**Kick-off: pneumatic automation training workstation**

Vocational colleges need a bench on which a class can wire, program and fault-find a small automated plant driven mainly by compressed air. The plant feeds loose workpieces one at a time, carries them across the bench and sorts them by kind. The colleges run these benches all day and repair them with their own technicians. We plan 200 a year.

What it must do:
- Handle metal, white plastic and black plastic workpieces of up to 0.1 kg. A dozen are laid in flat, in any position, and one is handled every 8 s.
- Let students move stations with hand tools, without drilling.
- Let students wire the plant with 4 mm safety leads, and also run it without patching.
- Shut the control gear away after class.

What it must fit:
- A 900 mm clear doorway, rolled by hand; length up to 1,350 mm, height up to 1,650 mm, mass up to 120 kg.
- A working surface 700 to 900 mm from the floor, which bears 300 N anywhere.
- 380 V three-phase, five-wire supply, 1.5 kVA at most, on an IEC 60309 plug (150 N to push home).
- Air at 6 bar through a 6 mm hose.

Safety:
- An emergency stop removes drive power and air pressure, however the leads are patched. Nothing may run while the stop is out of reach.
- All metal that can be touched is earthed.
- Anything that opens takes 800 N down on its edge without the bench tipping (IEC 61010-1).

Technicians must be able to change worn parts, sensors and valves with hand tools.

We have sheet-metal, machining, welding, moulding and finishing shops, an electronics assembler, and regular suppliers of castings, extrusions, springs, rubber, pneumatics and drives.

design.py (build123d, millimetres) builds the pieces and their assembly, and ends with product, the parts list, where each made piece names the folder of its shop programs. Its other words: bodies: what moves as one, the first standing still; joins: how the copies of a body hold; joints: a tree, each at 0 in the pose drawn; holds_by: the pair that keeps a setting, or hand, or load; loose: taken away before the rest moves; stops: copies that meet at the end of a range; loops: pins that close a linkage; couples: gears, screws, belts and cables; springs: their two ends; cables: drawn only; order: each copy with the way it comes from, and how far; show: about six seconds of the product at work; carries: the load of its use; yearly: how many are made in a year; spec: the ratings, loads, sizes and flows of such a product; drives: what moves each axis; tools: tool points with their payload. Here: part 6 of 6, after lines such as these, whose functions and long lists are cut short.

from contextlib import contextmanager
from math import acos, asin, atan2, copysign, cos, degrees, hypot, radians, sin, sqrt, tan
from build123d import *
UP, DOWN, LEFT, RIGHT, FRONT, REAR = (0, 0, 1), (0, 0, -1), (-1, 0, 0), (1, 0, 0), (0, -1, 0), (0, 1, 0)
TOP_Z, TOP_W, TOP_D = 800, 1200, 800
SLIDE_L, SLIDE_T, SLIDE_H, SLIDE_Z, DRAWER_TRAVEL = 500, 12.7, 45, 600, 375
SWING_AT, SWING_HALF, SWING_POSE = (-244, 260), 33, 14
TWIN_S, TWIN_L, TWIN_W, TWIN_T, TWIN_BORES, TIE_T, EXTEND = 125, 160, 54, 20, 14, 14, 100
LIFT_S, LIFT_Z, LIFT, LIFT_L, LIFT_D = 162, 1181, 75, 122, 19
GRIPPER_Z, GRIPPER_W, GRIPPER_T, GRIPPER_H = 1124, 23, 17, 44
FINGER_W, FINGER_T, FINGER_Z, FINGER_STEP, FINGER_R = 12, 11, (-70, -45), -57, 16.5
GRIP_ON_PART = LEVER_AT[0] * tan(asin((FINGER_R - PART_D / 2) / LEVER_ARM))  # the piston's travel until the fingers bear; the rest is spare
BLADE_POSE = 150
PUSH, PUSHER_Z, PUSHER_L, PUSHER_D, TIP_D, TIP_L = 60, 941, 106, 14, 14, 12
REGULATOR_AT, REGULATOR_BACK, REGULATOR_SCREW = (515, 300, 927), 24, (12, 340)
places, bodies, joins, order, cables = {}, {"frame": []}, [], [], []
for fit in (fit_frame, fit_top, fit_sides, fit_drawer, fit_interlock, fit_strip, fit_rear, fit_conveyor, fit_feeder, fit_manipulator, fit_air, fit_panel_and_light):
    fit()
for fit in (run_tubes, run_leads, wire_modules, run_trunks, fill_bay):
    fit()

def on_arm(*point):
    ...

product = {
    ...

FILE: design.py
    "drives": [  # air drives: rated at 5 bar, peak at 6 bar; lift and grip as they pull, the others as they push
        {"joint": "swing", "by": ["Swing actuator-1", "Swing rotor-1"], "rated": 0.7, "peak": 0.85, "speed": 90},
        {"joint": "extend", "by": ["Twin cylinder-1", "Twin rods-1"], "rated": 175, "peak": 210, "speed": 200},
        {"joint": "lift", "by": ["Lift cylinder-1", "Lift rod-1"], "rated": 86, "peak": 104, "speed": 200},
        {"joint": "grip", "by": ["Gripper body-1", "Gripper piston-1"], "rated": 33, "peak": 39, "speed": 10},
        {"joint": "feeder", "by": ["Feeder motor-1", "Feeder motor shaft-1"], "rated": 1, "peak": 2, "speed": 90},
        {"joint": "belt", "by": ["Belt motor-1", "Belt motor shaft-1"], "rated": 3.5, "peak": 6, "speed": 240},
        *({"joint": f"pusher {k}", "by": [f"Pusher cylinder-{k}", f"Pusher rod-{k}"], "rated": 39, "peak": 47, "speed": 200} for k in (1, 2, 3))],
    "tools": [{"on": "Gripper body-1", "at": on_arm(LIFT_S, 0, GRIPPER_Z + FINGER_Z[0] + 4), "payload_kg": 0.1}],

    # 230 V: first fuse > button link > both supplies > PLC link > PLC (0.9 A in all); breaker > outlet fuse (2 A) > outlets.
    # Earth, fixed: inlet > rear panel's stud > frame, floor, and the bar under the top > bonding strap and all ten planks, drawer tray, strip housing, belt motor.
    #   Each module's case and face are earthed by the cable that feeds it, through the plug's leading contact. 0 V is earthed at the 24 V supply.
    # 24 V 6 A from the 24 V supply, split by two 2 A fuses:
    #   first fuse > stop relay > 24 V socket, and PLC link > harness > the boards' 24 V ways > touch panel (0.3 A), 7 three-wire sensors and 11 reed switches (0.3 A);
    #   second fuse > stop button's first contact > reset button, or the contactor's own holding contact > switched 24 V, which feeds
    #   - the drawer's interlock switch > the coils of the contactor and the stop relay and, by a lead of its own, the dump valve (0.3 A together); all return through the stop's second contact;
    #   - the PLC's 24th input, the stop input, which has no socket;
    #   - the PLC's relays > harness > 11 valve coils (0.13 A each), feeder motor (0.3 A with its clutch slipping) and tower light.
    #   When its stop input falls, the PLC opens all relays and ends the cycle. Reset brings back power and air; only the start button starts a cycle.
    # The touch panel's RS-485 has its own lead to the PLC module's serial socket.
    # Signals, seven to a board, by the harness to the PLC: 2, 3 tower light; 4 feeder motor; 5 pick and 6 drop sensor; 7, 8 swing sensors;
    #   9 to 13 the arm's reed switches; 14 to 24 valve coils; 26 to 31 the pushers' reed switches; 32 to 34 sorting sensors; 0, 1 and 25 are spare.
    #   For the wiring exercise the harness, control and output plugs are pulled, and plug leads go from the strip's sockets to the modules'. All other plugs stay in.
    # 12 V 2 A: by the stop relay's second contact, to sockets only. Air, 5 bar: filter-regulator > dump valve > manifold > seven valves > throttles > actuators; the supply hose lies unplugged in the bay.
    "cables": cables,
    "order": order,
    "show": [
        {"move": {"drawer": DRAWER_TRAVEL}, "seconds": 0.7},
        {"move": {"swing": -SWING_HALF - SWING_POSE, "feeder": 70}, "seconds": 0.8},
        {"move": {"extend": EXTEND, "feeder": 115}, "seconds": 0.5},
        {"move": {"lift": LIFT, "feeder": BLADE_POSE}, "seconds": 0.4},
        {"move": {"grip": round(GRIP_ON_PART, 1), "feeder": BLADE_POSE + 18, "clutch": -18}, "seconds": 0.2},
        {"move": {"lift": 0}, "seconds": 0.4},
        {"move": {"extend": 0}, "seconds": 0.5},
        {"move": {"swing": SWING_HALF - SWING_POSE}, "seconds": 0.9},
        {"move": {"extend": EXTEND}, "seconds": 0.5},
        {"move": {"lift": LIFT}, "seconds": 0.4},
        {"move": {"grip": 0}, "seconds": 0.2},
        {"move": {"lift": 0, "belt": 100}, "seconds": 0.4},
        {"move": {"extend": 0, "belt": 220, "pusher 1": PUSH}, "seconds": 0.5},
        {"move": {"swing": 0, "belt": 320, "pusher 1": 0, "pusher 2": PUSH}, "seconds": 0.4},
        {"move": {"belt": 420, "pusher 2": 0, "pusher 3": PUSH}, "seconds": 0.4},
        {"move": {"pusher 3": 0}, "seconds": 0.3}],
    "carries": [{"on": ["Plank-4", "Plank-5"], "newtons": 300}],
    "spec": {"size": [TOP_W, TOP_D, None], "volts": 380, "watts": 1500,
             "grams": 97000,
             "work": [{"drive": "grip", "by": "fluid", "out": "jaw 1", "travel": 1.9, "newtons": 11, "rated": 33}],
             "loads": [{"on": "Mains inlet-1", "newtons": 150, "way": FRONT}],  # IEC 60309: plugging in
             "flows": [{"of": "air", "bar": 6, "in": list(Vector(REGULATOR_AT) + (42, 0, 0)), "out": list(Vector(REGULATOR_AT) - (42, 0, 0)), "bore": 4}]}}
